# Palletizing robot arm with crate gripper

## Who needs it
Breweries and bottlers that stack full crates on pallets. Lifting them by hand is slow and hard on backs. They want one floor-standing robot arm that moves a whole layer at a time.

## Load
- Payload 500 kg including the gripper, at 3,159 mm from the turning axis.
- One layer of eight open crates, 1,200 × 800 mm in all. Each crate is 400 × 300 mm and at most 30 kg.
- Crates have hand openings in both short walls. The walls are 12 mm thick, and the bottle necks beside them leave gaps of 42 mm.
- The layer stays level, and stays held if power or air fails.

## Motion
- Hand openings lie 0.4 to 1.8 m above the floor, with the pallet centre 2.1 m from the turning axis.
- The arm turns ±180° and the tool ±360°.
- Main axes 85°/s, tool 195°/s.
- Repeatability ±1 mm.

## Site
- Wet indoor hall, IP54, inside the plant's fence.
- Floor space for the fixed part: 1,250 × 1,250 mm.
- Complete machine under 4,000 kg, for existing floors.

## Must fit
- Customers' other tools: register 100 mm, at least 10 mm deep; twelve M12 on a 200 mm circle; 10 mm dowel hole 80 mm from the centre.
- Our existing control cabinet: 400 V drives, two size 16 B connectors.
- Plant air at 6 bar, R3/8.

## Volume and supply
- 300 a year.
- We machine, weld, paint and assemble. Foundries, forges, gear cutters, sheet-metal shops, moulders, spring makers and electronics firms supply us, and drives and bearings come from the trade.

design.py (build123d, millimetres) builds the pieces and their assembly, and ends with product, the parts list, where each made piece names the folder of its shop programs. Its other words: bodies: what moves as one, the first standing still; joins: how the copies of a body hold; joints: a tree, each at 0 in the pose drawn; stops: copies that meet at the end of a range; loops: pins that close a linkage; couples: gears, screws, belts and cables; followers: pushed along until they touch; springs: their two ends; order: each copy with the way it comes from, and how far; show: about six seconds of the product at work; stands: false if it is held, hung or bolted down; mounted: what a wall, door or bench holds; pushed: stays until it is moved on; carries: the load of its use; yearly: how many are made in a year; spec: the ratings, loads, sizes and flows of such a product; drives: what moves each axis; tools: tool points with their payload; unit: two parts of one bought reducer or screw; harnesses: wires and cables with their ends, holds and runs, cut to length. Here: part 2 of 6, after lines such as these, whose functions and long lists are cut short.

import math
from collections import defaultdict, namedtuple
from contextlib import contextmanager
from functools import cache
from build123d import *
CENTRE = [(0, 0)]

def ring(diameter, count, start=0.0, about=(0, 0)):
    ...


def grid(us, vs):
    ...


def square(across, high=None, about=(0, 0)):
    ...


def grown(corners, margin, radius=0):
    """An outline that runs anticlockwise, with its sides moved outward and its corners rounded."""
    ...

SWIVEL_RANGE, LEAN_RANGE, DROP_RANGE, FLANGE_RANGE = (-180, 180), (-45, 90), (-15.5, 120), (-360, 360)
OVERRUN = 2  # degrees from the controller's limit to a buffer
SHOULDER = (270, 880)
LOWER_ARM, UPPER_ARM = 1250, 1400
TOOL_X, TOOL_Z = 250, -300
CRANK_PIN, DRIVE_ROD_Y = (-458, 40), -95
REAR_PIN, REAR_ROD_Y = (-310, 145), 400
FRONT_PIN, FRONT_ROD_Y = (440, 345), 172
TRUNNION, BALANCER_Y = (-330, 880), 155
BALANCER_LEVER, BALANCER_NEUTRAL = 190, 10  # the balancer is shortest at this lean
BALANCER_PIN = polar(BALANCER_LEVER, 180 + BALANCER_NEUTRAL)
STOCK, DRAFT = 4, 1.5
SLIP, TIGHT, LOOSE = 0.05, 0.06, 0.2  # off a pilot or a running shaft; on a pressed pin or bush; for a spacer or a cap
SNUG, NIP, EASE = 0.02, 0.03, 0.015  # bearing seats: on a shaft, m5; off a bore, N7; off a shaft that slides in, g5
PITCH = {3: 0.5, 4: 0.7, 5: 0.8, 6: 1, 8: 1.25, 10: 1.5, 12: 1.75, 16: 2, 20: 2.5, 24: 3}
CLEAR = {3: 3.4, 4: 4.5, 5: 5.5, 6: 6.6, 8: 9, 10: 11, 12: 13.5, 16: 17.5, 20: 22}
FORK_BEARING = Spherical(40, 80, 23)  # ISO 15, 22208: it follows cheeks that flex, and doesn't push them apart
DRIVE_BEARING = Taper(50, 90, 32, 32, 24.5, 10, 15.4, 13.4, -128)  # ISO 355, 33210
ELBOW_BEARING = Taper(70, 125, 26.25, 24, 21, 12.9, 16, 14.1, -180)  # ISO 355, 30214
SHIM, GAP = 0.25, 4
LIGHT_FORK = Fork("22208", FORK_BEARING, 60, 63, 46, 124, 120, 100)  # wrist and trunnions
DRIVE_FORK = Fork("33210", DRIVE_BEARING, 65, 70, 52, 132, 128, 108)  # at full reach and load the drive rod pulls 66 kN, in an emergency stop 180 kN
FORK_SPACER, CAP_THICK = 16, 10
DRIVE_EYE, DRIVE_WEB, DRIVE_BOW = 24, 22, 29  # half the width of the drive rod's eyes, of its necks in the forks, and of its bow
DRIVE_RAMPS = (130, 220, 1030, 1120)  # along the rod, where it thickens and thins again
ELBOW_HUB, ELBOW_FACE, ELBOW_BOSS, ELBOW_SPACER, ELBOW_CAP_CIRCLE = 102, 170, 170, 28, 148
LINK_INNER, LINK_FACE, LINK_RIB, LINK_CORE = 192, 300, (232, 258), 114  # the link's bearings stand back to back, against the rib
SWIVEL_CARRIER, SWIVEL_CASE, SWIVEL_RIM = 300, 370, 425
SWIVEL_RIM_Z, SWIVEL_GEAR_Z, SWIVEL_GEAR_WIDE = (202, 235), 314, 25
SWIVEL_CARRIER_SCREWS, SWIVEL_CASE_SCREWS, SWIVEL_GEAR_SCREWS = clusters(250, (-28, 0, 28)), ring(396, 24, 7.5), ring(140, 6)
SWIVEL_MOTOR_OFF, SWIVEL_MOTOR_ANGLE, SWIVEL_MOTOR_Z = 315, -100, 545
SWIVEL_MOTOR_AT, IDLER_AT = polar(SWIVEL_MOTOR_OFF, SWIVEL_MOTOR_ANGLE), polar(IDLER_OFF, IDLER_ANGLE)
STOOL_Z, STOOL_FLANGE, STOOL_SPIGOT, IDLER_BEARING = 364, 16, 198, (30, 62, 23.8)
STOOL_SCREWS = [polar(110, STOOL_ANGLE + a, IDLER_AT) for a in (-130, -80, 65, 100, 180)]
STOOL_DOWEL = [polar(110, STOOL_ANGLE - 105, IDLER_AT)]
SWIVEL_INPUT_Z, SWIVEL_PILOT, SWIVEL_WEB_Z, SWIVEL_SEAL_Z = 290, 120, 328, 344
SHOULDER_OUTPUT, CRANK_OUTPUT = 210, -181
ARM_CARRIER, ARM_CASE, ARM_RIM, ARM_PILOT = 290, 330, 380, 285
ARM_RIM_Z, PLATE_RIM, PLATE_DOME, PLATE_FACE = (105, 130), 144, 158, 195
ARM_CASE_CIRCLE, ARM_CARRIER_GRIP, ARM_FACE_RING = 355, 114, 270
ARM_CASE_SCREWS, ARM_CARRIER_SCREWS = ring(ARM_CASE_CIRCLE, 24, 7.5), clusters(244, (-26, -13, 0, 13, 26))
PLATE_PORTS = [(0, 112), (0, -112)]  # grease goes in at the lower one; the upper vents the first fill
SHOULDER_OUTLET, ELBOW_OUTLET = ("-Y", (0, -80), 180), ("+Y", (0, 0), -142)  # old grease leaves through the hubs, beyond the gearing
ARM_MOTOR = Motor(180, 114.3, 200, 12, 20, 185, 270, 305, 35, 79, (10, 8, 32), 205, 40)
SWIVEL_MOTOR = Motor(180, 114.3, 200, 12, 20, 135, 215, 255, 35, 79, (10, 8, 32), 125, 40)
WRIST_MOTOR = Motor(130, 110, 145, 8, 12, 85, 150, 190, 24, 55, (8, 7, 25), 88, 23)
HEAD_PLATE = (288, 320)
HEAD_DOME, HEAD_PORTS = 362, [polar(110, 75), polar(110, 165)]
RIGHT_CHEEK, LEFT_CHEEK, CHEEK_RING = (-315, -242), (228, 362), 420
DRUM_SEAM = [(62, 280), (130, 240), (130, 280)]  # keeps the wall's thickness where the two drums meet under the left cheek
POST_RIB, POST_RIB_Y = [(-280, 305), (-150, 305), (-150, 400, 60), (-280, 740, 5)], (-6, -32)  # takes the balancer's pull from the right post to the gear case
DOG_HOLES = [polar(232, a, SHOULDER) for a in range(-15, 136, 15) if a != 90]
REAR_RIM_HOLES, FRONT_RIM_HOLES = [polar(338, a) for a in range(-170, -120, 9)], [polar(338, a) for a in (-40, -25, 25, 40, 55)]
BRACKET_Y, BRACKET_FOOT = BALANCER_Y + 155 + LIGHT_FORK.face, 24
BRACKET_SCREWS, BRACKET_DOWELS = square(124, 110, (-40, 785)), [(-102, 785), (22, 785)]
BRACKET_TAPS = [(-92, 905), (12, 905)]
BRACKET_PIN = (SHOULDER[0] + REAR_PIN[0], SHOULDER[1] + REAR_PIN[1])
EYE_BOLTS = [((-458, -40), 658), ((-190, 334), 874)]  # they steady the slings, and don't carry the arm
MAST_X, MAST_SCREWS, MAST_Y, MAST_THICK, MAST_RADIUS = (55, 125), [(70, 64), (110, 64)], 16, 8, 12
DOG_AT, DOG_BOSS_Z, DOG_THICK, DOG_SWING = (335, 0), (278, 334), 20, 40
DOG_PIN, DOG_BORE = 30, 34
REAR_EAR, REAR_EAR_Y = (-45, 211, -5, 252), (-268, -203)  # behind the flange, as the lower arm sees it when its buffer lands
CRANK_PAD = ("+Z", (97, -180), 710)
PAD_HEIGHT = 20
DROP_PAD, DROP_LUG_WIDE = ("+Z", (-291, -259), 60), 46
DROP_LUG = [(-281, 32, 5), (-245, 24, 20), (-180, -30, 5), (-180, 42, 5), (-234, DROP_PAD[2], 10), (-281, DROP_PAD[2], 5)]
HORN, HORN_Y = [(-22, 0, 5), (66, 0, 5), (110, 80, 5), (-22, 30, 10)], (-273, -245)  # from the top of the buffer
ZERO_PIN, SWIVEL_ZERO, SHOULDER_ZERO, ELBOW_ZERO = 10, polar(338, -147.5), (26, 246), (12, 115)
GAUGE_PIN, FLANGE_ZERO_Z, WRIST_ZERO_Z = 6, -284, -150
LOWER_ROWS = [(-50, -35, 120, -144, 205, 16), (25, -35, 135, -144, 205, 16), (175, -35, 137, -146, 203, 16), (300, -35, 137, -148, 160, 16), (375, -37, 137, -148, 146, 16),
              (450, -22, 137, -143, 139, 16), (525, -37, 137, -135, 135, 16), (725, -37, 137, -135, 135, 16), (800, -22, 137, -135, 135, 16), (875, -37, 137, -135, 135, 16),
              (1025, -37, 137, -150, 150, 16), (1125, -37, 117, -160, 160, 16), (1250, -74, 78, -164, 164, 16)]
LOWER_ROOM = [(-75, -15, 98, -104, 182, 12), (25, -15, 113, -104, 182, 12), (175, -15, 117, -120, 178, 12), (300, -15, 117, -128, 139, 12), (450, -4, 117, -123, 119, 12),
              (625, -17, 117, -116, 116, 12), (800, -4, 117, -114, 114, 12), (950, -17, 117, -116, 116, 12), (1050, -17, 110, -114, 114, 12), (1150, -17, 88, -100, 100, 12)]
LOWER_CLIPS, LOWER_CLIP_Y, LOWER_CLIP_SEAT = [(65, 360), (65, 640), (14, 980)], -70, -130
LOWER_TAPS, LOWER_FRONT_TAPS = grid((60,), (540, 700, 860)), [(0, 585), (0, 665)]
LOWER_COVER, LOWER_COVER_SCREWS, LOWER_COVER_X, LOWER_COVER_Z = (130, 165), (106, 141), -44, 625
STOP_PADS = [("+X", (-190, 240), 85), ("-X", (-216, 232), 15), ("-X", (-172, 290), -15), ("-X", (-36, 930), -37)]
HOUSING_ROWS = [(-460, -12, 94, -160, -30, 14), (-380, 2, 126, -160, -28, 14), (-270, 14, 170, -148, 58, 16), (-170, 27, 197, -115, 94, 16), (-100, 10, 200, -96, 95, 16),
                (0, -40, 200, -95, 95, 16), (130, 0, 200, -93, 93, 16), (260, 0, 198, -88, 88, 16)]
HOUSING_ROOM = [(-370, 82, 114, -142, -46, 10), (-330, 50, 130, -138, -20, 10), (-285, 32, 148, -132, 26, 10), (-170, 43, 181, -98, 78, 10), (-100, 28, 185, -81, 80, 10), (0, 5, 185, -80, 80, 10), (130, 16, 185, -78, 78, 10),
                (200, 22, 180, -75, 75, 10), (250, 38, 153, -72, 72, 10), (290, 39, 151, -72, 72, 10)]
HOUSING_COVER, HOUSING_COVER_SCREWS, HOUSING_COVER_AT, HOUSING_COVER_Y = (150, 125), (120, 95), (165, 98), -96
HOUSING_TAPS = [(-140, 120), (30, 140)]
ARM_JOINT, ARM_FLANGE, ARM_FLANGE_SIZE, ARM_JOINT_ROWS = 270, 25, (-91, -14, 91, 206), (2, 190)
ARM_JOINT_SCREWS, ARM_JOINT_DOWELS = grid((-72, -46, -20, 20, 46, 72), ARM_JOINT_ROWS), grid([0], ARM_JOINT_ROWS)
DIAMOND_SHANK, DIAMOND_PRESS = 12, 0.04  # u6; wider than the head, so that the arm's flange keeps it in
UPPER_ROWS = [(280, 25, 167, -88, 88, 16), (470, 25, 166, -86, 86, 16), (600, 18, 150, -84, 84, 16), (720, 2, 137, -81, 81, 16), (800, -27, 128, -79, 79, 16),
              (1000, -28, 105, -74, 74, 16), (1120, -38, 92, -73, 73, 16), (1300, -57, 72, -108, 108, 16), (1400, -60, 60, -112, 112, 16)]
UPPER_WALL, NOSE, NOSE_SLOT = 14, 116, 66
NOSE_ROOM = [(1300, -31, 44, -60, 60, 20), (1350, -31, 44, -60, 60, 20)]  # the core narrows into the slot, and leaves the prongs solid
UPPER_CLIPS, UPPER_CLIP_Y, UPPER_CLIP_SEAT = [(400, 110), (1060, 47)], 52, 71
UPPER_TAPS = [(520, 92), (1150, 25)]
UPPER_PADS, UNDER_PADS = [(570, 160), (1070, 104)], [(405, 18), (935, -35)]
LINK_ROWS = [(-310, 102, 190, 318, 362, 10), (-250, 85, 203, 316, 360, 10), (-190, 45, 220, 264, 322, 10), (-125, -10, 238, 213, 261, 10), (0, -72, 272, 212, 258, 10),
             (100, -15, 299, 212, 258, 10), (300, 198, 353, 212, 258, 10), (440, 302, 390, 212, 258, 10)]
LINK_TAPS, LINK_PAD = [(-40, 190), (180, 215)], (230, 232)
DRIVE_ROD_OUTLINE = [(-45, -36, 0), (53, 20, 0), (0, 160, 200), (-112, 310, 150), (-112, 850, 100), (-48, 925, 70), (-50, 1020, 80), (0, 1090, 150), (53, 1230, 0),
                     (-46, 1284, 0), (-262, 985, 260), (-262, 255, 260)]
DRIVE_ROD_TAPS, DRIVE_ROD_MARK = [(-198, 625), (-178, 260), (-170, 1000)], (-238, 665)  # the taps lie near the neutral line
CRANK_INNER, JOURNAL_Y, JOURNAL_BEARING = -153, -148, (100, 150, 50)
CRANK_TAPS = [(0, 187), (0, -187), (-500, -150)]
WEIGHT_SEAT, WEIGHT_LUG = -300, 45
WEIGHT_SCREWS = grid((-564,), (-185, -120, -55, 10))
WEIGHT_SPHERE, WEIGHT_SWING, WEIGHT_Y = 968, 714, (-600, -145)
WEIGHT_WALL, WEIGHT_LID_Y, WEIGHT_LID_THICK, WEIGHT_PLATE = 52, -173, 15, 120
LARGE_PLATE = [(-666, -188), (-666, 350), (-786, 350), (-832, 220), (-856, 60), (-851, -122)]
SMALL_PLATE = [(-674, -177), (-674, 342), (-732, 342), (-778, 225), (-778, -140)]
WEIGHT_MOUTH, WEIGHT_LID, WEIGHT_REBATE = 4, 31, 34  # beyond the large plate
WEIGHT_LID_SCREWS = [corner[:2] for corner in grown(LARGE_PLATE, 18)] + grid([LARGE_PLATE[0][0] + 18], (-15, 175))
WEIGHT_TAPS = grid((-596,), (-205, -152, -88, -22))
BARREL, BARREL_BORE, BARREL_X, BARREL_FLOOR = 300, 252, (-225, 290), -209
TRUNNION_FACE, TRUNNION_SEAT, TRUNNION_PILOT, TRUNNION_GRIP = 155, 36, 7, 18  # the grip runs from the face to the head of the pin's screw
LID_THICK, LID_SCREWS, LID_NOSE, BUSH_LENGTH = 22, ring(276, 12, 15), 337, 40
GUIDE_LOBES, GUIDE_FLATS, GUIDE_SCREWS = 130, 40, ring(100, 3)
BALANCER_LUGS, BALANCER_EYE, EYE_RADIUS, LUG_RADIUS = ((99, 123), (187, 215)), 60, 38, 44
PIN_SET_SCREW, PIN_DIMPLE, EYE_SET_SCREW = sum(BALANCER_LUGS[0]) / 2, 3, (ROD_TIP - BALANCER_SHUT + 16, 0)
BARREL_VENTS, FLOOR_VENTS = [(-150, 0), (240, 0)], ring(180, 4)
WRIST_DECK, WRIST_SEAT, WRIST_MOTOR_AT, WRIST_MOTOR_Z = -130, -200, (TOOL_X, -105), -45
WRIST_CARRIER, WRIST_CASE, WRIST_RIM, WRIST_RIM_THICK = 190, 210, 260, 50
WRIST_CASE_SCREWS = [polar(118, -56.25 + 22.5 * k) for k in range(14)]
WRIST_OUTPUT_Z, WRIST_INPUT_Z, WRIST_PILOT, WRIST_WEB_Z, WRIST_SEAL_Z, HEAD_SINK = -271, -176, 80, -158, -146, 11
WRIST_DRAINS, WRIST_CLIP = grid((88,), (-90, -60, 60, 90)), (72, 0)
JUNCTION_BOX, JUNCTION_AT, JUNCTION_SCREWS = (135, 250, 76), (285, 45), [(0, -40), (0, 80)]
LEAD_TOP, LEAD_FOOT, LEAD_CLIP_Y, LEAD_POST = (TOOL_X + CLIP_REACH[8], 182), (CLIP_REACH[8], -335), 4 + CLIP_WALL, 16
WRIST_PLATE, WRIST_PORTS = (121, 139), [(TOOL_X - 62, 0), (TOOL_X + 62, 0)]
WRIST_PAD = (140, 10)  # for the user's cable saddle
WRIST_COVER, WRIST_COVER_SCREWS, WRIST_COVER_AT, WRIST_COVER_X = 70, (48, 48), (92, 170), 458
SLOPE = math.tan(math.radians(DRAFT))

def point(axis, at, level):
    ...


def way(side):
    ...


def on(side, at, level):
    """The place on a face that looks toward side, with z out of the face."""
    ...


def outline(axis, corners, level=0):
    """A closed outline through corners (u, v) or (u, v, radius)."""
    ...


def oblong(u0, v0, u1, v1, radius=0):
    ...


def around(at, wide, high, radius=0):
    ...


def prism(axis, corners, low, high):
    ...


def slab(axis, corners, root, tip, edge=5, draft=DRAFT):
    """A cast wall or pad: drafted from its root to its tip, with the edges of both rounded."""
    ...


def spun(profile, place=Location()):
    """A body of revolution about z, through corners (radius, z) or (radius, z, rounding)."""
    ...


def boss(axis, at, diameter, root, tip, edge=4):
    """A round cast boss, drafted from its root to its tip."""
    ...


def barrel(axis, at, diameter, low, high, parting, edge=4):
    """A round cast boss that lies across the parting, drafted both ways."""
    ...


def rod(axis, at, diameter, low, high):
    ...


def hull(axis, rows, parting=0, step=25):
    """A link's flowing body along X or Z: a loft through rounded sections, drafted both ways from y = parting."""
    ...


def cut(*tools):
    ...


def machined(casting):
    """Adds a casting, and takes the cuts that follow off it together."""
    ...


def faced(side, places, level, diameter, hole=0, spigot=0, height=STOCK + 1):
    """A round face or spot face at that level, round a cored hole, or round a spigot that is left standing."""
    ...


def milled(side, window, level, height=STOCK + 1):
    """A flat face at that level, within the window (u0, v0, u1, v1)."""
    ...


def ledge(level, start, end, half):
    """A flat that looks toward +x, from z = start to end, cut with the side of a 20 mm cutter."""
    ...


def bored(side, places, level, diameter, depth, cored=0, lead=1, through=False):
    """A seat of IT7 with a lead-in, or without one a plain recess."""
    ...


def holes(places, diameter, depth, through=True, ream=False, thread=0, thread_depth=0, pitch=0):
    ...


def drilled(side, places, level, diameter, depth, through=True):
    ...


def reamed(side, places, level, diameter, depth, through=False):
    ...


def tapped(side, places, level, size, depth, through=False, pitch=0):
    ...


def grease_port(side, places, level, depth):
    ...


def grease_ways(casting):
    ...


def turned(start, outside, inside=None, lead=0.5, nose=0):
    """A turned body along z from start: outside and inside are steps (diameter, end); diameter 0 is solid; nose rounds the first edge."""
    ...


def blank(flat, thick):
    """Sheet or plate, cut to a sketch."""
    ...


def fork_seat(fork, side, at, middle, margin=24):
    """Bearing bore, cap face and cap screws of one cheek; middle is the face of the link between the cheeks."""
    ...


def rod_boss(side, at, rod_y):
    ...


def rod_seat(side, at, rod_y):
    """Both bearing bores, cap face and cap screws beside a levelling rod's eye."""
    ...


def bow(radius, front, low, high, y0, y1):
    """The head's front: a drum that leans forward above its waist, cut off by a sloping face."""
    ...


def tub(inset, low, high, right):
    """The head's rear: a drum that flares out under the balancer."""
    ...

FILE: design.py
@cache
def cast_turning_head():
    right, left = BALANCER_Y - TRUNNION_FACE - GAP, BALANCER_Y + TRUNNION_FACE + GAP
    window = [(128, 525, 15), (178, 525, 15), (240, 590, 15), (240, 655, 15), (128, 655, 15)]
    with BuildPart() as head:
        add(bow(300, 305, 310, 700, -280, 285))
        add(tub(0, 310, 652, -40))
        cut(bow(276, 280, 300, 710, -246, 244))
        cut(tub(26, 300, 660, -60) - prism("Z", DRUM_SEAM, 290, 450))
        add(spun([(181, SWIVEL_RIM_Z[1] - STOCK), (236, SWIVEL_RIM_Z[1] - STOCK, 3), (238, HEAD_PLATE[0], 5), (360, HEAD_PLATE[0], 4), (360, HEAD_PLATE[1], 5), (168, HEAD_PLATE[1], 8),
                  (165, HEAD_DOME, 8), (56, HEAD_DOME), (56, 344), (143, 344, 5), (145, HEAD_PLATE[0]), (181, HEAD_PLATE[0])]))
        # right cheek, with its sunk panel and its flange for limit dogs
        add(slab("Y", [(72, 312), (150, 312), (165, 455, 60), (425, 715, 60), (440, 860), (72, 860)], RIGHT_CHEEK[1] - 2, RIGHT_CHEEK[0] + 3, 8))
        cut(slab("Y", [(102, 500, 22), (172, 500, 30), (345, 675, 15), (102, 740, 15)], -330, -270, 8))
        add(boss("Y", SHOULDER, CHEEK_RING + 2, *RIGHT_CHEEK[::-1], 6))
        add(boss("Y", SHOULDER, 510, RIGHT_CHEEK[1] - 1, -275) & prism("Y", [(58, 880), (270, 800), (400, 725), (540, 725), (540, 1150), (58, 1150)], -280, -240))
        add(slab("Y", [(362, 625, 5), (470, 680, 90), (530, 740, 15), (530, 768, 6), (456, 768, 6), (392, 698, 6)], -165, -215))  # shoulder stop
        ear = Pos(point("Y", SHOULDER, 0)) * Rot(0, LEAN_RANGE[0] - OVERRUN, 0)
        add(slab("Y", oblong(*REAR_EAR, 6), *REAR_EAR_Y, 3, 0).moved(ear))  # rear shoulder stop
        add(slab("X", [(-250, 590, 5), (-156, 668, 10), (-156, CRANK_PAD[2], 5), (-250, CRANK_PAD[2], 5)], 73, 121, 3, 0))  # crank stop
        horn = Pos(point("Y", SHOULDER, 0)) * Rot(0, DROP_RANGE[1] + OVERRUN, 0) * Pos(DROP_PAD[1][0], 0, DROP_PAD[2] + PAD_HEIGHT)
        add(slab("Y", HORN, *HORN_Y, 3, 0).moved(horn))  # front crank stop
        add(boss("Z", DOG_AT, 64, *DOG_BOSS_Z[::-1], 2))
        add(slab("Z", [(-301, -30, 6), (-290, -105, 200), (-248, -172, 10), (-216, -150, 10), (-266, -30, 6)], 312, 400, 4))  # kerb behind the swivel drive
        add(slab("Z", around((SHOULDER[0], -277), 84, 66, 8), 1078, 1138, 2))  # datum pad to lie on in the mill
        # left cheek and side wall
        add(slab("Y", [(72, 440), (150, 440), (425, 715, 60), (440, 860), (72, 860)], 240, 292, 8))
        add(boss("Y", SHOULDER, CHEEK_RING + 4, *LEFT_CHEEK, 6))
        add(slab("Y", [(-408, 630), (100, 630, 10), (100, 872), (-398, 872)], left + 1, 346, 6))
        add(slab("Y", oblong(74, 450, 104, 790, 8), 270, 340, 6))
        add(slab("Y", around((-40, 785), 172, 160, 18), 330, BRACKET_Y + STOCK, 3))
        cut(prism("Y", window, -330, 330))
        # trunnion supports
        add(slab("Y", [(-312, 312), (-262, 312), (-262, 872), (-398, 872), (-410, 656, 20), (-500, 656, 8), (-500, 636, 10), (-312, 445, 40)], right - 1, -48, 6))
        cut(slab("Y", [(-300, 490, 18), (-300, 630, 14), (-440, 630, 12)], -70, -26, 6))
        add(slab("Y", POST_RIB, *POST_RIB_Y, 4))
        add(boss("Y", TRUNNION, 138, right, right + GAP - LIGHT_FORK.face - STOCK))
        add(boss("Y", TRUNNION, 144, left, left - GAP + LIGHT_FORK.face + STOCK))
        add([boss("Z", at, 52, level - 60, level) for at, level in EYE_BOLTS])
        # gear case of the swivel drive
        add(boss("Z", IDLER_AT, 244, 296, STOOL_Z + STOCK, 2))
        add(boss("Z", SWIVEL_MOTOR_AT, 118, 292, STOOL_Z + STOCK, 2))
        add(slab("Y", around((-46, 328), 72, 66, 8), -345, -371, 2))  # datum pad to lie on in the mill
        cut(rod("Z", IDLER_AT, STOOL_SPIGOT - 2 * STOCK, 304, 400), rod("Z", SWIVEL_MOTOR_AT, 64, 305, 400), rod("Z", (0, 0), 284, 280, 343))
        cut(rod("Y", SHOULDER, ARM_CASE - 2 * STOCK, -400, 400), rod("Y", TRUNNION, FORK_BEARING.outer - 2 * STOCK, -100, 400))
        cut(rod("Y", SHOULDER, ARM_RIM - STOCK, SHOULDER_OUTPUT + ARM_RIM_Z[0] + STOCK, 400), rod("Y", SHOULDER, ARM_RIM - STOCK, -400, CRANK_OUTPUT - ARM_RIM_Z[0] - STOCK))
    return head.part


def make_turning_head():
    with BuildPart() as head, machined(cast_turning_head()):
        faced("-Z", CENTRE, SWIVEL_RIM_Z[1], 480, hole=SWIVEL_CASE - 2 * STOCK)
        bored("-Z", CENTRE, SWIVEL_RIM_Z[1], SWIVEL_CASE + SLIP, 51, cored=SWIVEL_CASE - 2 * STOCK)
        bored("-Z", CENTRE, SWIVEL_SEAL_Z, 120, 12, cored=112)  # shaft seal 100 x 120 x 12
        bored("-Z", [DOG_AT], DOG_BOSS_Z[0], DOG_PIN, DOG_BOSS_Z[1] - DOG_BOSS_Z[0] + 1, through=True)
        faced("+Z", [IDLER_AT], STOOL_Z, 246, hole=STOOL_SPIGOT - 2 * STOCK)
        faced("+Z", [SWIVEL_MOTOR_AT], STOOL_Z, 122, hole=64)
        bored("+Z", [IDLER_AT], STOOL_Z, STOOL_SPIGOT, 56, cored=STOOL_SPIGOT - 2 * STOCK)
        for side, outer, inner, output in (("+Y", LEFT_CHEEK[1], LEFT_CHEEK[0], SHOULDER_OUTPUT), ("-Y", *RIGHT_CHEEK, CRANK_OUTPUT)):
            seat = output + ARM_RIM_Z[0] * way(side).Y
            faced(side, [SHOULDER], seat, ARM_RIM + STOCK, hole=ARM_CASE - 2 * STOCK, height=abs(outer - seat) + 1)
            bored(side, [SHOULDER], seat, ARM_CASE, abs(seat - inner) + 1, cored=ARM_CASE - 2 * STOCK, through=True)
            tapped(side, ring(ARM_CASE_CIRCLE, 24, 7.5, SHOULDER), seat, 12, 24)
            fork_seat(LIGHT_FORK, side, TRUNNION, BALANCER_Y + TRUNNION_FACE * way(side).Y)
        milled("+Y", (-130, 700, 50, 870), BRACKET_Y)
        tapped("-Y", DOG_HOLES, -275, 10, 32, through=True)
        tapped("-Z", REAR_RIM_HOLES + FRONT_RIM_HOLES, HEAD_PLATE[0], 10, HEAD_PLATE[1] - HEAD_PLATE[0], through=True)
        reamed("-Z", [SWIVEL_ZERO], HEAD_PLATE[0], ZERO_PIN, HEAD_PLATE[1] - HEAD_PLATE[0], through=True)
        reamed("-Y", [(SHOULDER[0] + SHOULDER_ZERO[0], SHOULDER[1] + SHOULDER_ZERO[1])], -310, ZERO_PIN, 68, through=True)
        tapped(CRANK_PAD[0], [CRANK_PAD[1]], CRANK_PAD[2], 10, 17)
        tapped("-Z", SWIVEL_CASE_SCREWS, SWIVEL_RIM_Z[1], 12, 25)
        tapped("+Z", STOOL_SCREWS, STOOL_Z, 10, 22)
        reamed("+Z", STOOL_DOWEL, STOOL_Z, 8, 14)
        tapped("+Y", BRACKET_SCREWS, BRACKET_Y, 16, LIGHT_FORK.face - GAP - 1, through=True)
        reamed("+Y", BRACKET_DOWELS, BRACKET_Y, 16, LIGHT_FORK.face - GAP - 1, through=True)
        tapped("+Z", MAST_SCREWS, HEAD_DOME, 6, 10)
        grease_port("+Z", HEAD_PORTS, HEAD_DOME, 18)
        for at, level in EYE_BOLTS:
            tapped("+Z", [at], level, 20, 33)
        grease_ways("Turning head")
    return head.part


@cache
def cast_motor_stool():
    motor = Pos(*SWIVEL_MOTOR_AT) * Rot(0, 0, SWIVEL_MOTOR_ANGLE)
    with BuildPart() as stool:
        add(boss("Z", IDLER_AT, 242, STOOL_Z - STOCK, STOOL_Z + STOOL_FLANGE, 2))
        add(boss("Z", IDLER_AT, 44, STOOL_Z, SWIVEL_GEAR_Z + IDLER_BEARING[2] - STOCK, 2))
        add(spun([(0, STOOL_Z - 3), (58, STOOL_Z - 3), (58, 385, 3), (52, 392, 6), (52, 530), (0, 530)], motor))
        add(slab("Z", around((0, 0), 186, 186, 18), SWIVEL_MOTOR_Z + STOCK, SWIVEL_MOTOR_Z - 24, 3).moved(motor))
        for angle in (0, 90):
            add(slab("Y", [(-45, 405), (45, 405), (88, 485, 20), (88, 530), (-88, 530), (-88, 485, 20)], -8, 8, 4, 0).moved(motor * Rot(0, 0, angle)))
        cut(rod("Z", SWIVEL_MOTOR_AT, 64, 340, 560))
    return stool.part


def make_motor_stool():
    with BuildPart() as stool:
        add(cast_motor_stool())
        faced("-Z", [IDLER_AT], STOOL_Z, 350, spigot=STOOL_SPIGOT - LOOSE)
        faced("-Z", [SWIVEL_MOTOR_AT], STOOL_Z, 90, hole=64)
        faced("-Z", [IDLER_AT], SWIVEL_GEAR_Z + IDLER_BEARING[2], 48)
        bored("-Z", [IDLER_AT], SWIVEL_GEAR_Z + IDLER_BEARING[2], IDLER_BEARING[0], 28)
        bored("-Z", [SWIVEL_MOTOR_AT], STOOL_Z, 72 - NIP, 20, cored=64)  # bearing 61910 and shaft seal 50 x 72 x 8
        faced("+Z", [SWIVEL_MOTOR_AT], SWIVEL_MOTOR_Z, 256, hole=64)
        bored("+Z", [SWIVEL_MOTOR_AT], SWIVEL_MOTOR_Z, SWIVEL_MOTOR.spigot, 6, cored=64)
        drilled("-Z", STOOL_SCREWS, STOOL_Z, CLEAR[10], STOOL_FLANGE)
        drilled("+Z", [IDLER_AT], STOOL_Z + STOOL_FLANGE, CLEAR[10], 15)
        reamed("-Z", STOOL_DOWEL, STOOL_Z, 8, STOOL_FLANGE, through=True)
        tapped("+Z", ring(SWIVEL_MOTOR.circle, 4, SWIVEL_MOTOR_ANGLE + 45, SWIVEL_MOTOR_AT), SWIVEL_MOTOR_Z, 12, 24, through=True)
    return stool.part


@cache
def cast_motor_plate():
    low = ARM_RIM_Z[1] - STOCK
    with BuildPart() as plate:
        add(spun([(32, 147), (ARM_PILOT / 2 - STOCK - 0.6, 147, 3), (ARM_PILOT / 2 - STOCK, low), (ARM_RIM / 2, low), (ARM_RIM / 2 - 0.6, PLATE_RIM + STOCK, 2), (160, PLATE_RIM + STOCK, 3),
                  (157, PLATE_DOME, 5), (32, PLATE_DOME)]))
        add(slab("Z", around((0, 0), 184, 184, 18), 152, PLATE_FACE + STOCK, 3))
        cut(spun([(0, 140), (32, 140), (33, 168, 3), (50, 170, 4), (52, 205), (0, 205)]))
        cut(spun([(48, 140), (49, 157, 4), (63, 159, 4), (65, 180, 5), (78, 180, 5), (80, 140)]))
    return plate.part


def make_motor_plate():
    with BuildPart() as plate:
        add(cast_motor_plate())
        faced("-Z", CENTRE, ARM_RIM_Z[1], ARM_RIM + 4, hole=ARM_PILOT - 2 * STOCK - 2)
        bored("-Z", CENTRE, ARM_RIM_Z[1], ARM_PILOT, 13, cored=ARM_PILOT - 2 * STOCK - 2)
        faced("+Z", CENTRE, PLATE_RIM, ARM_RIM + 4, spigot=328)
        faced("+Z", CENTRE, PLATE_FACE, 254, hole=100)
        bored("+Z", CENTRE, PLATE_FACE, ARM_MOTOR.spigot, 6, cored=100)
        bored("+Z", CENTRE, 170, 72, 24, cored=64, lead=0.5, through=True)  # shaft seal 50 x 72 x 8
        grease_port("+Z", PLATE_PORTS, PLATE_DOME, 11)
        drilled("+Z", ARM_CASE_SCREWS, PLATE_RIM, CLEAR[12], PLATE_RIM - ARM_RIM_Z[1])
        tapped("+Z", ring(ARM_MOTOR.circle, 4, 45), PLATE_FACE, 12, 24)
    return plate.part


@cache
def cast_rod_bracket():
    x, z = BRACKET_PIN
    with BuildPart() as bracket:
        add(slab("Y", around((x, 785), 170, 158, 18), BRACKET_Y - STOCK, BRACKET_Y + BRACKET_FOOT + 2))
        add(slab("X", [(370, 715), (400, 715, 20), (488, 850, 60), (488, z - 30), (428, z - 30), (428, 900, 30), (370, 855)], x - 24, x + 24, 6, 0))
        add(slab("Y", [(x - 22, 862, 6), (x + 22, 862, 6), (x + 78, 905, 14), (x + 48, z), (x - 48, z), (x - 78, 905, 14)], 426, 456, 6))
        rod_boss("+Y", BRACKET_PIN, REAR_ROD_Y)
    return bracket.part


def make_rod_bracket():
    with BuildPart() as bracket:
        add(cast_rod_bracket())
        tapped("+Y", BRACKET_TAPS, 456, 8, 30, through=True)
        milled("-Y", (-130, 700, 50, 870), BRACKET_Y)
        rod_seat("+Y", BRACKET_PIN, REAR_ROD_Y)
        faced("+Y", BRACKET_SCREWS, BRACKET_Y + BRACKET_FOOT, 28)
        drilled("-Y", BRACKET_SCREWS, BRACKET_Y, CLEAR[16], BRACKET_FOOT)
        reamed("-Y", BRACKET_DOWELS, BRACKET_Y, 16, BRACKET_FOOT + 2, through=True)
        grease_ways("Rod bracket")
    return bracket.part


@cache
def cast_lower_arm():
    elbow, ear = (0, LOWER_ARM), ELBOW_HUB + GAP
    tail, pin_z = BALANCER_PIN[0] - LUG_RADIUS, BALANCER_PIN[1]
    with BuildPart() as arm:
        add(hull("Z", LOWER_ROWS))
        add(slab("X", around((0, LOWER_COVER_Z), LOWER_COVER[0] + 6, LOWER_COVER[1] + 6, 14), -25, LOWER_COVER_X, 2))
        cut(hull("Z", LOWER_ROOM, step=50))
        cut(prism("X", oblong(-102, -100, 176, 170, 30), -60, 40))  # the foot is open behind
        cut(prism("X", [(-100, -90), (140, -90), (140, -45, 15), (48, -45, 30), (48, 98, 40), (-48, 98, 40), (-48, -20, 30), (-100, -45, 15)], 60, 160))  # and arched in front
        cut(prism("X", [(-ear, 1300), (-ear, 880, 100), (-85, 716, 20), (85, 716, 20), (ear, 880, 100), (ear, 1300)], 50, 160) + prism("X", oblong(-ear, 1070, ear, 1340, 30), -100, 50))
        cut(prism("X", around((0, LOWER_COVER_Z), 84, 120, 20), -60, 20))
        # legs, and the lugs for the balancer
        add(boss("Y", (0, 0), 278, -90, JOURNAL_Y - STOCK, 6))
        add(boss("Y", (0, 0), 324, BALANCER_LUGS[1][0], BALANCER_LUGS[1][1]))
        add(spun([(0, 200), (141, 200), (140, 164, 4), (106, 164, 4), (104, SHOULDER_OUTLET[2], 4), (0, SHOULDER_OUTLET[2])], on("+Y", (0, 0), 0)))
        add(slab("Y", [(-BALANCER_LEVER - 2 * LUG_RADIUS, 0, LUG_RADIUS), (-70, -120), (-70, 120)], *BALANCER_LUGS[1], 4).rotate(Axis.Y, -BALANCER_NEUTRAL))
        add(slab("Y", [(tail, pin_z - LUG_RADIUS - 4, 36), (118, -44), (122, 190), (-25, 190), (-50, 100, 60), (tail, pin_z + 36, 36)], *BALANCER_LUGS[0][::-1], 4))
        # stop lug
        add(slab("Y", [(-15, 213, 12), (85, 213, 8), (85, 310, 20), (60, 342, 15), (-15, 342, 15)], -135, -235, 5, 0))
        cut(slab("Y", oblong(22, 260, 58, 318, 10), -250, -160, 5), slab("Y", oblong(-40, 190, 15, 258, 5), -250, -192, 3, 0))
        for side in (-1, 1):
            add(boss("Y", elbow, ELBOW_BOSS + 4, side * ear, side * (ELBOW_FACE + STOCK)))
        add(slab("Y", around((ELBOW_ZERO[0], LOWER_ARM + 105), 60, 70, 10), -112, -152, 4))  # lug for the elbow's zero
        add([boss("Y", at, 30, -132, LOWER_CLIP_Y, 2) for at in LOWER_CLIPS])
        cut(rod("Y", elbow, ELBOW_BEARING.outer - 2 * STOCK, -200, 200), rod("Y", (0, 0), 136, -160, -80))
    return arm.part


def make_lower_arm():
    elbow = (0, LOWER_ARM)
    with BuildPart() as arm, machined(cast_lower_arm()):
        bored("+Y", CENTRE, BALANCER_LUGS[1][1], ARM_CARRIER, BALANCER_LUGS[1][1] - SHOULDER_OUTPUT)
        bored("+Y", [BALANCER_PIN], BALANCER_LUGS[1][1], 40, BALANCER_LUGS[1][1] - BALANCER_LUGS[0][0] + 0.5, through=True)
        faced("-Y", CENTRE, JOURNAL_Y, 280, hole=136)
        bored("-Y", CENTRE, JOURNAL_Y, JOURNAL_BEARING[1] + SLIP, JOURNAL_BEARING[2] + 1, cored=136)  # G7: the outer ring floats
        for side in ("+Y", "-Y"):
            level = ELBOW_FACE * way(side).Y
            faced(side, [elbow], level, ELBOW_BOSS + 6, hole=ELBOW_BEARING.outer - 2 * STOCK)
            bored(side, [elbow], level, ELBOW_BEARING.outer, ELBOW_FACE - ELBOW_HUB - GAP + 1, cored=ELBOW_BEARING.outer - 2 * STOCK, through=True)
            tapped(side, ring(ELBOW_CAP_CIRCLE, 4, 45, elbow), level, 8, 18)
            tapped(side, LOWER_TAPS, 135 * way(side).Y, 8, 22, through=True)  # for the user's hose brackets
        faced("-Y", LOWER_CLIPS, LOWER_CLIP_SEAT, 14, height=20)
        tapped("+X", LOWER_FRONT_TAPS, 137, 8, 21, through=True)
        drilled("-Y", LOWER_CLIPS, LOWER_CLIP_SEAT, CLEAR[6], LOWER_CLIP_Y - LOWER_CLIP_SEAT)
        tapped("+Y", ARM_CARRIER_SCREWS, SHOULDER_OUTPUT, 16, 29)
        tapped("-X", square(*LOWER_COVER_SCREWS, (0, LOWER_COVER_Z)), LOWER_COVER_X, 6, 12)
        tapped("-X", [(PIN_SET_SCREW, BALANCER_PIN[1])], BALANCER_PIN[0] - LUG_RADIUS, 8, 25, through=True)
        grease_port("+Y", [SHOULDER_OUTLET[1]], SHOULDER_OUTPUT, SHOULDER_OUTPUT - SHOULDER_OUTLET[2])
        grease_ways("Lower arm")
        for side, at, level in STOP_PADS:
            tapped(side, [at], level, 10, 22, through=at[1] > LOWER_COVER_Z)
        reamed("-Y", [SHOULDER_ZERO], -235, ZERO_PIN, 15)
        reamed("-Y", [(ELBOW_ZERO[0], LOWER_ARM + ELBOW_ZERO[1])], -152, ZERO_PIN, 40, through=True)
    return arm.part

@cache
def cast_crank():
    """Poured in austempered iron, EN-GJS-900-8, which yields above 500 MPa; the corner at the hub may see 400."""
    x, z = CRANK_PIN
    near, far = DRIVE_ROD_Y - DRIVE_EYE - GAP, DRIVE_ROD_Y + DRIVE_EYE + GAP
    cheek = [(x - 55, z + 15), (x - 35, z - 120, 20), (-250, -76, 60), (-150, -106, 12), (-150, 12, 12), (-330, 68, 100), (x + 20, z + 54)]
    core = [(x - 24, z - 82, 8), (x - 28, z - 116, 12), (-249, -73, 60), (-153, -102, 10), (-153, 10, 10), (-292, 52, 10), (-326, 34, 8), (-326, z - 82, 10)]
    hollow = [(-425, -48, 8), (-255, -44, 60), (-182, -64, 14), (-182, -16, 14), (-295, 20, 30), (-362, 16, 20), (-425, -30, 8)]  # cored from the fork
    outer_face, inner_face = near + GAP - DRIVE_FORK.face, far - GAP + DRIVE_FORK.face
    with BuildPart() as crank:
        # the fork runs on to the hub as one box, so that the rod pulls within the neck's width
        add(slab("Y", cheek, -160, near - 1))
        add(slab("Y", cheek, far + 1, -28))
        add(slab("Y", core, -165, -40, 4, 0))
        cut(prism("Z", [(-400, -20), (-280, -52, 200), (-140, -108), (-140, -20)], -120, 120))
        add(spun([(0, -CRANK_INNER), (205, -CRANK_INNER, 8), (203, 238, 4), (0, 238)], on("-Y", (0, 0), 0)))
        add(slab("Y", [(-150, 60), (-184, 70), (-203, 35, 22), (-340, 79, 100), (x + 30, z + 50, 20), (x - 45, z + 38, 20), (-600, 45, 10), (-600, -228, 10), (-450, -228, 20), (-430, -105, 50), (-250, -82, 60), (-150, -114)],
                 CRANK_INNER - 1, -198, 6))
        cut(spun([(0, 186), (171, 186, 4), (173, 240), (0, 240)], on("-Y", (0, 0), 0)))
        cut(prism("Y", hollow, -170, -50) & prism("Z", [(-450, -140), (-380, -156, 40), (-170, -160), (-170, -124), (-285, -80, 100), (-370, -62, 60), (-450, -62)], -80, 40))
        cut(slab("Y", [(-368, -48, 12), (-275, -38, 14), (-275, 18, 14), (-368, 45, 12)], -215, -186, 5))
        cut(boss("Y", CRANK_PIN, DRIVE_FORK.boss + 22, -220, outer_face + 2, 3))
        add(slab("Y", oblong(-592, -226, -536, 43, 12), -180, WEIGHT_SEAT - STOCK, 3))  # bracket for the counterweight
        add([slab("Z", [(-545, -190), (-460, -190), (-545, -290)], level - 9, level + 9, 4, 0) for level in (-185, -88)])
        add(slab("X", DROP_LUG, DROP_PAD[1][0] - DROP_LUG_WIDE / 2, DROP_PAD[1][0] + DROP_LUG_WIDE / 2, 3, 0))  # stop lug
        add(boss("Y", CRANK_PIN, DRIVE_FORK.boss, near, outer_face - STOCK))
        add(boss("Y", CRANK_PIN, DRIVE_FORK.boss, far, inner_face + STOCK))
        add(boss("Y", (0, 0), 116, -170, JOURNAL_Y + JOURNAL_BEARING[2]))
        cut(boss("Y", (0, 0), 60, -85, ELBOW_OUTLET[2], 8), rod("Y", CRANK_PIN, DRIVE_BEARING.outer - 2 * STOCK, -220, 0))
    return crank.part


def make_crank():
    with BuildPart() as crank, machined(cast_crank()):
        bored("-Y", CENTRE, -186, ARM_CARRIER, CRANK_OUTPUT + 186)
        milled("-Y", (-598, -232, -530, 50), WEIGHT_SEAT)
        faced("+Y", CENTRE, JOURNAL_Y, 144, spigot=JOURNAL_BEARING[0] + SNUG, height=JOURNAL_BEARING[2] + 1)
        for side in ("+Y", "-Y"):
            fork_seat(DRIVE_FORK, side, CRANK_PIN, DRIVE_ROD_Y + DRIVE_EYE * way(side).Y, 2)
        for places, level in ((CRANK_TAPS[:2], -238), (CRANK_TAPS[2:], -198)):  # for clamping in the mill and for lifting eyes
            tapped("-Y", places, level, 10, CRANK_INNER - level, through=True)
        tapped("-Y", ARM_CARRIER_SCREWS, CRANK_OUTPUT, 16, CRANK_INNER - CRANK_OUTPUT, through=True)  # thread sealant shuts these
        tapped("-Y", WEIGHT_SCREWS, WEIGHT_SEAT, 20, 38)
        tapped(DROP_PAD[0], [DROP_PAD[1]], DROP_PAD[2], 10, 17)
        grease_port("-Y", [ELBOW_OUTLET[1]], CRANK_OUTPUT, ELBOW_OUTLET[2] - CRANK_OUTPUT)
        grease_ways("Crank")
    return crank.part


def weight_body(side_view, inset, edge):
    """The counterweight stays within a sphere about the shoulder and a circle about the swivel axis."""
    outer, inner = WEIGHT_Y[0] + inset, WEIGHT_Y[1] - inset
    body = slab("Y", side_view, inner, outer, 0) & Solid.make_sphere(WEIGHT_SPHERE - inset) & rod("Z", (-SHOULDER[0], 0), 2 * (WEIGHT_SWING - inset), -400, 500)
    body = body.solid() - prism("X", [(outer - 20, -90), (outer + 125, 470), (outer - 20, 470)], -1000, -400)
    return body.solid().fillet(edge, body.solid().edges())


@cache
def cast_counterweight():
    with BuildPart() as weight:
        add(weight_body([(-515, 414), (-1000, 414), (-1000, -138), (-604, -276), (-604, 60), (-515, 180)], 0, 26))
        cut(slab("Y", oblong(-606, 40, -480, 450, 20), -120, -205, 12))
        cut(weight_body([(-657, 362), (-1000, 362), (-1000, -83), (-657, -203)], WEIGHT_WALL, 12))
        cut(slab("Y", [(-700, 110, 20), (-570, 205, 20), (-570, 355, 20), (-700, 355, 20)], -257, -456, 14))
        cut(slab("Y", [(-700, 60, 20), (-655, 85, 20), (-580, 195, 20), (-580, 245, 20), (-700, 245, 20)], -270, -492, 14))
        add(slab("Y", oblong(-630, -228, -528, 50, 22), WEIGHT_SEAT - 3, WEIGHT_SEAT - WEIGHT_LUG - 2))
        add(slab("Y", oblong(-586, -218, -536, 40, 14), WEIGHT_SEAT - 10, WEIGHT_SEAT + STOCK, 2))
        cut(prism("Y", grown(LARGE_PLATE, WEIGHT_MOUTH, 14), WEIGHT_LID_Y - 50, WEIGHT_Y[1] + 1))  # the whole mouth is the core's print
        cut(slab("Y", grown(LARGE_PLATE, WEIGHT_REBATE, 16), WEIGHT_Y[1] + 10, WEIGHT_LID_Y - STOCK, 2, 0))
        add([boss("Y", at, 24, WEIGHT_LID_Y - 2 * STOCK, WEIGHT_LID_Y + STOCK, 2) for at in WEIGHT_LID_SCREWS])
    return weight.part


def make_counterweight():
    with BuildPart() as weight, machined(cast_counterweight()):
        milled("+Y", (-587, -224, -527, 46), WEIGHT_SEAT)
        faced("+Y", WEIGHT_LID_SCREWS, WEIGHT_LID_Y, 28)
        faced("-Y", WEIGHT_SCREWS, WEIGHT_SEAT - WEIGHT_LUG, 34)
        # tapped close to the bottom, as the drill's point has to stay within the lip
        holes([on("+Y", at, WEIGHT_LID_Y) for at in WEIGHT_LID_SCREWS], 8.5, 20.5, through=False, thread=10, thread_depth=18, pitch=PITCH[10])
        tapped("+Y", WEIGHT_TAPS, WEIGHT_SEAT - 3, 8, WEIGHT_LUG - 1, through=True)  # for clamping in the mill and for jacking screws
        drilled("+Y", WEIGHT_SCREWS, WEIGHT_SEAT, CLEAR[20], WEIGHT_LUG)
        for y in (-255, -395):  # for lifting eyes
            tapped("+Z", [(-710, y), (-560, y)], 414 - round(SLOPE * (WEIGHT_Y[1] - y)), 16, 26)
    return weight.part


def make_weight_lid():
    with BuildPart() as lid:
        with BuildSketch() as flat:
            add(Face(outline("Z", grown(LARGE_PLATE, WEIGHT_LID, 13))))
        blank(flat, WEIGHT_LID_THICK)
        drilled("+Z", WEIGHT_LID_SCREWS, WEIGHT_LID_THICK, CLEAR[10], WEIGHT_LID_THICK)
    return lid.part


def weight_plate(corners):
    with BuildPart() as plate:
        with BuildSketch() as flat:
            add(Face(outline("Z", grown(corners, 0, 15))))
        blank(flat, WEIGHT_PLATE)
    return plate.part


def make_large_weight_plate():
    return weight_plate(LARGE_PLATE)


def make_small_weight_plate():
    return weight_plate(SMALL_PLATE)


@cache
def cast_drive_rod():
    """Poured in pearlitic iron, EN-GJS-600-3, which yields at 360 MPa."""
    half = [(DRIVE_WEB, -100), *[(y, z, 300) for y, z in zip((DRIVE_WEB, DRIVE_BOW, DRIVE_BOW, DRIVE_WEB), DRIVE_RAMPS)], (DRIVE_WEB, LOWER_ARM + 100)]
    with BuildPart() as link:
        add([slab("Y", DRIVE_ROD_OUTLINE, 0, side * (DRIVE_BOW + 1), 0) for side in (-1, 1)])
        add(prism("X", half + [(-y, *rest) for y, *rest in half[::-1]], -300, 100), mode=Mode.INTERSECT)
        cheeks = [edge for face in link.faces() if abs(face.normal_at().Y) > 0.9 for edge in face.edges()]
        fillet([edge for edge in cheeks if cheeks.count(edge) == 1], 7)
        cut(boss("Y", DRIVE_ROD_MARK, 28, -DRIVE_BOW - 4, 2 - DRIVE_BOW, 1.5))
        for z in (0, LOWER_ARM):
            add(barrel("Y", (0, z), 120, -DRIVE_EYE - STOCK, DRIVE_EYE + STOCK, 0))
        for at, radius in (((0, 0), 20), ((0, LOWER_ARM), 20), ((-112, 950), 25)):
            cut(spun([(0, -40), (radius + 1.5, -40), (radius, 0), (radius + 1.5, 40), (0, 40)], on("+Y", at, 0)))
    return link.part


def make_drive_rod():
    eyes = [(0, 0), (0, LOWER_ARM)]
    with BuildPart() as link:
        add(cast_drive_rod())
        faced("-Y", eyes, -DRIVE_EYE, 122, hole=40)
        faced("+Y", eyes, DRIVE_EYE, 122, hole=40)
        bored("+Y", eyes, DRIVE_EYE, DRIVE_BEARING.bore, 2 * DRIVE_EYE + 0.5, cored=40, through=True)
        tapped("+Y", DRIVE_ROD_TAPS, DRIVE_BOW, 10, 2 * DRIVE_BOW, through=True)
    return link.part


@cache
def cast_elbow_housing():
    x, z = CRANK_PIN
    reach = DRIVE_EYE + DRIVE_FORK.face + STOCK
    with BuildPart() as housing:
        add(hull("X", HOUSING_ROWS, -60, 30))
        add(slab("X", oblong(*ARM_FLANGE_SIZE, 12), ARM_JOINT + STOCK, ARM_JOINT - 32, 3))
        add(slab("Y", around(HOUSING_COVER_AT, HOUSING_COVER[0] + 4, HOUSING_COVER[1] + 4, 26), -82, HOUSING_COVER_Y - STOCK, 2))
        cut(hull("X", HOUSING_ROOM, -40, 30))
        cut(prism("Z", oblong(66, -62, 226, 62, 25), -60, 60))  # cable way
        cut(prism("Y", around(HOUSING_COVER_AT, 104, 82, 28), -110, -60))
        add(barrel("Y", (0, 0), 122, -ELBOW_HUB - STOCK, ELBOW_HUB + STOCK, -60))
        add(barrel("Y", CRANK_PIN, DRIVE_FORK.boss + 2, DRIVE_ROD_Y - reach, DRIVE_ROD_Y + reach, -60))
        cut(slab("Y", [(x - 100, z + 130), (x + 30, z + 130), (x + 55, z + 48, 40), (x + 175, z - 58), (x + 175, z - 100), (x - 100, z - 100)],
                 DRIVE_ROD_Y - DRIVE_EYE - GAP, DRIVE_ROD_Y + DRIVE_EYE + GAP, 4, 0))
        cut(rod("Y", (0, 0), ELBOW_BEARING.bore - 2 * STOCK, -120, 120), rod("Y", (0, 0), 76, -40, 40), rod("Y", CRANK_PIN, DRIVE_BEARING.outer - 2 * STOCK, -200, 0))
    return housing.part


def make_elbow_housing():
    with BuildPart() as housing, machined(cast_elbow_housing()):
        for side in ("+Y", "-Y"):
            level = ELBOW_HUB * way(side).Y
            faced(side, CENTRE, level, 126, hole=ELBOW_BEARING.bore - 2 * STOCK)
            bored(side, CENTRE, level, ELBOW_BEARING.bore, 64, cored=ELBOW_BEARING.bore - 2 * STOCK, through=True)
            fork_seat(DRIVE_FORK, side, CRANK_PIN, DRIVE_ROD_Y + DRIVE_EYE * way(side).Y)
        milled("-Y", (84, 30, 246, 166), HOUSING_COVER_Y)
        milled("+X", (-100, -20, 100, 212), ARM_JOINT)
        for at, right in zip(HOUSING_TAPS, (-106, -95)):
            tapped("-Y", [at], right, 10, 22, through=True)
            tapped("+Y", [at], 95, 10, 18, through=True)
        tapped("+X", ARM_JOINT_SCREWS, ARM_JOINT, 12, 23)
        reamed("+X", ARM_JOINT_DOWELS[:1], ARM_JOINT, 10, 14)
        reamed("+X", ARM_JOINT_DOWELS[1:], ARM_JOINT, DIAMOND_SHANK, 12)
        reamed("-Y", [ELBOW_ZERO], -95, ZERO_PIN, 16, through=True)
        tapped("-Y", square(*HOUSING_COVER_SCREWS, HOUSING_COVER_AT), HOUSING_COVER_Y, 6, 11)
        tapped("+Z", grid((-110, 110), (-60, 50)), 200, 10, 20, through=True)  # for the user's equipment
        grease_ways("Elbow housing")
    return housing.part


@cache
def cast_upper_arm():
    wrist = (UPPER_ARM, 0)
    room = [(x, z0 + UPPER_WALL, z1 - UPPER_WALL, y0 + UPPER_WALL, y1 - UPPER_WALL, 10) for x, z0, z1, y0, y1, _ in UPPER_ROWS]
    with BuildPart() as arm:
        add(hull("X", UPPER_ROWS, step=35))
        add(slab("X", oblong(*ARM_FLANGE_SIZE, 12), ARM_JOINT - STOCK, ARM_JOINT + ARM_FLANGE + STOCK, 3))
        add([slab("Z", around((x, 0), 44, 124, 8), top - 18, top, 3) for x, top in UPPER_PADS])
        add([slab("Z", around((x, 0), 26, 90, 8), bottom + 14, bottom, 3) for x, bottom in UNDER_PADS])
        add(slab("Z", oblong(1195, -60, 1262, 60, 10), -42, -66, 4))
        add(barrel("Y", wrist, 134, -NOSE - STOCK, NOSE + STOCK, 0))
        cut(hull("X", [(250, *room[0][1:]), *room[1:-2], *NOSE_ROOM], step=50))
        cut(prism("Z", oblong(1270, -NOSE_SLOT, 1550, NOSE_SLOT, 45), -100, 100))
        add([boss("Y", at, 30, 70 + 12 * (at[0] < 700), UPPER_CLIP_Y, 2) for at in UPPER_CLIPS])
        cut(rod("Y", wrist, FORK_BEARING.bore - 2 * STOCK, -130, 130))
    return arm.part


def make_upper_arm():
    wrist = [(UPPER_ARM, 0)]
    with BuildPart() as arm, machined(cast_upper_arm()):
        for side in ("+Y", "-Y"):
            faced(side, wrist, NOSE * way(side).Y, 132, hole=32)
            bored(side, wrist, NOSE * way(side).Y, FORK_BEARING.bore, NOSE - NOSE_SLOT + 1, cored=32, through=True)
            for at, half in zip(UPPER_TAPS, (86, 76)):
                tapped(side, [at], half * way(side).Y, 10, 19, through=True)
        faced("+Y", UPPER_CLIPS, UPPER_CLIP_SEAT, 14, height=18)
        milled("-X", (-100, -20, 100, 212), ARM_JOINT)
        for z, out in zip(ARM_JOINT_ROWS, (-1, 1)):  # seats for the washers
            ledge(ARM_JOINT + ARM_FLANGE, z + 30 * out, z - 12 * out, ARM_FLANGE_SIZE[2] + 1)
        drilled("+Y", UPPER_CLIPS, UPPER_CLIP_SEAT, CLEAR[6], UPPER_CLIP_SEAT - UPPER_CLIP_Y)
        drilled("-X", ARM_JOINT_SCREWS, ARM_JOINT, CLEAR[12], ARM_FLANGE)
        reamed("-X", ARM_JOINT_DOWELS, ARM_JOINT, 10, ARM_FLANGE, through=True)
        for x, top in UPPER_PADS:
            tapped("+Z", [(x, -46), (x, 46)], top, 8, 10)
    return arm.part


@cache
def cast_triangular_link():
    with BuildPart() as link:
        add(hull("X", LINK_ROWS, None, 25))
        cut(slab("Y", [(-85, 212, 14), (-20, 112, 30), (150, 105, 30), (330, 325, 10)], 195, 226, 6))
        add(slab("Y", [(*corner, 4) for corner in ring(46, 4, about=LINK_PAD)], 230, 209, 2))
        add(boss("Y", (0, 0), ELBOW_BOSS + 6, LINK_INNER, LINK_FACE + STOCK))
        cut(rod("Y", (0, 0), LINK_CORE, 180, 320))
        rod_boss("+Y", FRONT_PIN, FRONT_ROD_Y)
        rod_boss("-Y", REAR_PIN, REAR_ROD_Y)
    return link.part


def make_triangular_link():
    with BuildPart() as link, machined(cast_triangular_link()):
        faced("+Y", CENTRE, LINK_FACE, ELBOW_BOSS + 6, hole=LINK_CORE)
        bored("+Y", CENTRE, LINK_FACE, ELBOW_BEARING.outer - NIP, LINK_FACE - LINK_RIB[1], cored=LINK_CORE)
        bored("-Y", CENTRE, LINK_INNER, ELBOW_BEARING.outer - NIP, LINK_RIB[0] - LINK_INNER, cored=LINK_CORE)
        rod_seat("+Y", FRONT_PIN, FRONT_ROD_Y)
        rod_seat("-Y", REAR_PIN, REAR_ROD_Y)
        tapped("+Y", LINK_TAPS, 258, 10, 33, through=True)
        tapped("+Y", ring(ELBOW_CAP_CIRCLE, 4, 45), LINK_FACE, 8, 18)
        grease_ways("Triangular link")
    return link.part


@cache
def cast_balancer_housing():
    rear, front = BARREL_X
    with BuildPart() as housing:
        add(spun([(0, rear - STOCK), (GUIDE_LOBES / 2 + 2, rear - STOCK, 2), (GUIDE_LOBES / 2 + 4, rear + 3, 2), (BARREL / 2, rear + 3, 26), (BARREL / 2, 30, 4), (BARREL / 2 + 4, 36, 4), (BARREL / 2 + 4, 54, 4), (BARREL / 2, 60, 4),
                  (BARREL / 2, front + STOCK), (0, front + STOCK)], on("+X", (0, 0), 0) * Rot(0, 0, 90)))
        add(barrel("Y", (0, 0), 96, -TRUNNION_FACE - STOCK, TRUNNION_FACE + STOCK, 0))
        cut(spun([(0, rear - 10), (18, rear - 10), (18, BARREL_FLOOR), (BARREL_BORE / 2, BARREL_FLOOR, 10), (BARREL_BORE / 2, front - 30), (BARREL_BORE / 2 - 2, front - 20), (BARREL_BORE / 2 - 2, front + 10),
                  (0, front + 10)], on("+X", (0, 0), 0) * Rot(0, 0, 90)))
    return housing.part


def make_balancer_housing():
    (rear, front), seat = BARREL_X, TRUNNION_FACE - TRUNNION_PILOT - 1
    with BuildPart() as housing:
        add(cast_balancer_housing())
        faced("+X", CENTRE, front, BARREL + 4, hole=BARREL_BORE - 4)
        bored("+X", CENTRE, front, BARREL_BORE + 2, 32, cored=BARREL_BORE - 4)
        faced("-X", CENTRE, rear, GUIDE_LOBES + 12, hole=36)
        bored("-X", CENTRE, rear, 44, BARREL_FLOOR - rear + 1, cored=36, through=True)
        for side in ("+Y", "-Y"):
            faced(side, CENTRE, TRUNNION_FACE * way(side).Y, 94)
            bored(side, CENTRE, TRUNNION_FACE * way(side).Y, TRUNNION_SEAT, TRUNNION_PILOT + 1, lead=0.5)
            tapped(side, CENTRE, seat * way(side).Y, 16, seat - BARREL_BORE / 2 + 1, through=True)
            drilled(side, BARREL_VENTS, BARREL / 2 * way(side).Y, 6.6, 26)
        drilled("-X", FLOOR_VENTS, rear + 3, 6.6, BARREL_FLOOR - rear - 3)
        tapped("+X", LID_SCREWS, front, 10, 22)
        tapped("-X", GUIDE_SCREWS, rear, 10, BARREL_FLOOR - rear, through=True)
    return housing.part


@cache
def cast_wrist_housing():
    axis, ear = (TOOL_X, 0), NOSE + GAP
    with BuildPart() as wrist:
        plan = [(40, -148, 10), (380, -148, 60), (380, 137, 30), (40, 137, 10)]
        add(slab("Z", plan, WRIST_DECK, -186, 5) & prism("Y", [(40, -120), (115, -190), (400, -190), (400, -120)], -160, 160))
        add(boss("Z", axis, WRIST_RIM + 4, -170, WRIST_SEAT - STOCK, 2))
        add(slab("Z", around(WRIST_MOTOR_AT, 136, 136, 16), -184, WRIST_MOTOR_Z + STOCK, 3, 0))
        add(slab("Y", [(-40, -45), (112, -188, 15), (378, -188, 10), (378, 0, 40), (450, 110, 40), (452, 240, 60), (486, 335), (412, 382), (335, 272, 80), (62, 62, 40), (-5, 60)], *WRIST_PLATE, 5))
        add(slab("Y", [(-40, -45), (112, -188, 15), (200, -188), (200, -128), (120, -120, 70), (70, -10, 60), (45, 40)], -ear - 1, -150, 6))
        front = slab("Y", [(360, -180), (381, -180), (381, -1, 40), (453, 109, 40), (455, 305), (434, 305), (432, 116, 40), (360, 6, 40)], -110, 136, 5, 0)
        add(front & prism("X", [(-100, -190), (140, -190), (140, 310), (92, 310), (-100, -120, 20)], 340, 480))
        add(slab("Y", around(WRIST_PAD, 56, 42, 8), WRIST_PLATE[0] + 5, WRIST_PLATE[0] - 5, 2))
        add(slab("X", around(WRIST_COVER_AT, WRIST_COVER + 4, WRIST_COVER + 4, 12), 440, WRIST_COVER_X, 2))
        for side in (-1, 1):
            add(boss("Y", (0, 0), LIGHT_FORK.boss + 8, side * ear, side * (NOSE + LIGHT_FORK.face + STOCK)))
        rod_boss("-Y", FRONT_PIN, FRONT_ROD_Y)
        add(slab("Z", around((FRONT_PIN[0], 112), 50, 60, 8), 385, 402, 2))  # datum pad to lie on in the mill
        cut(spun([(0, -210), (WRIST_CASE / 2 - STOCK, -210), (WRIST_CASE / 2 - STOCK, -178), (84, -178, 3), (83, -146, 3), (33, -146), (33, -120), (0, -120)], Pos(*axis)))
        cut(spun([(0, -174), (37, -174, 3), (37, -125, 8), (48, -110, 8), (50, -30), (0, -30)], Pos(*WRIST_MOTOR_AT)))
        cut(rod("Y", (0, 0), FORK_BEARING.outer - 2 * STOCK, -200, 200), rod("X", WRIST_COVER_AT, 40, 420, 470))
    return wrist.part


def make_wrist_housing():
    axis = [(TOOL_X, 0)]
    with BuildPart() as wrist, machined(cast_wrist_housing()):
        faced("-Z", axis, WRIST_SEAT, WRIST_RIM + 8, hole=WRIST_CASE - 2 * STOCK)
        bored("-Z", axis, WRIST_SEAT, WRIST_CASE, 20, cored=WRIST_CASE - 2 * STOCK)
        bored("-Z", axis, WRIST_SEAL_Z, 80, 8, cored=66)  # shaft seal 60 x 80 x 8
        faced("+Z", [WRIST_MOTOR_AT], WRIST_MOTOR_Z, 176, hole=96)
        bored("+Z", [WRIST_MOTOR_AT], WRIST_MOTOR_Z, WRIST_MOTOR.spigot, 6, cored=96)
        for side in ("+Y", "-Y"):
            fork_seat(LIGHT_FORK, side, (0, 0), NOSE * way(side).Y)
        rod_seat("-Y", FRONT_PIN, FRONT_ROD_Y)
        drilled("+Y", [(JUNCTION_AT[0] + x, JUNCTION_AT[1] + z) for x, z in JUNCTION_SCREWS], WRIST_PLATE[1], CLEAR[6], WRIST_PLATE[1] - WRIST_PLATE[0])
        drilled("+Z", WRIST_DRAINS, WRIST_DECK, 9, 42)
        tapped("-Z", [(TOOL_X + x, y) for x, y in WRIST_CASE_SCREWS], WRIST_SEAT, 10, 24)
        tapped("+Z", ring(WRIST_MOTOR.circle, 4, 45, WRIST_MOTOR_AT), WRIST_MOTOR_Z, 8, 20)
        tapped("+Z", [WRIST_CLIP], WRIST_DECK, 6, 12)
        tapped("+Y", ring(24, 2, about=WRIST_PAD), WRIST_PLATE[1], 6, WRIST_PLATE[1] - WRIST_PLATE[0] + 5, through=True)
        tapped("+X", square(*WRIST_COVER_SCREWS, WRIST_COVER_AT), WRIST_COVER_X, 6, 12)
        reamed("+X", [(0, WRIST_ZERO_Z)], 381, GAUGE_PIN, 10)
        grease_port("+Z", WRIST_PORTS, WRIST_DECK, 16)
        grease_ways("Wrist housing")
        drilled("+Y", [LEAD_TOP], WRIST_PLATE[1], CLEAR[8], WRIST_PLATE[1] - WRIST_PLATE[0])
    return wrist.part


# ---------------------------------------------------------------- Pivots, inside

PIN_PLATE = 8


def journal(fork):
    """The seal runs on the collar."""
    return [(fork.collar, FORK_SPACER), (fork.bearing.bore + SNUG, FORK_SPACER + math.ceil(fork.bearing.width) - 1)]


def make_trunnion_pin():
    """A screw M16 draws the collar onto the barrel with 100 kN, or 65 MPa; the full spring force takes 30 MPa off its edge. The pilot locates it."""
    top = journal(LIGHT_FORK)[-1][1]
    with BuildPart() as pin:
        turned(-TRUNNION_PILOT, [(TRUNNION_SEAT + TIGHT, 0), *journal(LIGHT_FORK)], [(0, TRUNNION_GRIP), (26, top)], lead=1)
        tapped("-Z", CENTRE, -TRUNNION_PILOT, 20, 18)  # for a puller; the screw passes clear through it
        drilled("-Z", CENTRE, -TRUNNION_PILOT, CLEAR[16], TRUNNION_PILOT + TRUNNION_GRIP)
    return pin.part


def make_wrist_pin():
    with BuildPart() as pin:
        turned(NOSE_SLOT + 1 - NOSE, [(FORK_BEARING.bore + TIGHT, 0), *journal(LIGHT_FORK)], lead=1)
        tapped("+Z", CENTRE, journal(LIGHT_FORK)[-1][1], 12, 18)  # for a puller
    return pin.part


def make_drive_rod_pin():
    seat, out = journal(DRIVE_FORK)[-1]
    with BuildPart() as pin:
        turned(-2 * DRIVE_EYE - out, [(seat, -2 * DRIVE_EYE), (DRIVE_BEARING.bore + TIGHT, 0), *journal(DRIVE_FORK)], lead=1)
    return pin.part


def make_fork_spacer():
    with BuildPart() as spacer:
        turned(0, journal(DRIVE_FORK)[:1], [(DRIVE_BEARING.bore + LOOSE, FORK_SPACER)])
    return spacer.part


def bearing_cap(bearing, spigot, recess, diameter, thick, circle, screw):
    """In a fork the spigot presses on the outer ring, through a shim; the plug in the middle is for grease."""
    with BuildPart() as cap:
        turned(-spigot, [(bearing.outer - LOOSE, 0), (diameter, thick)], [(recess, thick - 8), (0, thick)], lead=1)
        drilled("+Z", ring(circle, 4, 45), thick, CLEAR[screw], thick)
        grease_port("+Z", CENTRE, thick, 8)
    return cap.part


def fork_cap(fork):
    return bearing_cap(fork.bearing, fork.face - FORK_SPACER - fork.bearing.width - SHIM, fork.shim + 1, fork.cap, CAP_THICK, fork.circle, 8)


def make_fork_cap():
    return fork_cap(LIGHT_FORK)


def make_drive_rod_cap():
    return fork_cap(DRIVE_FORK)
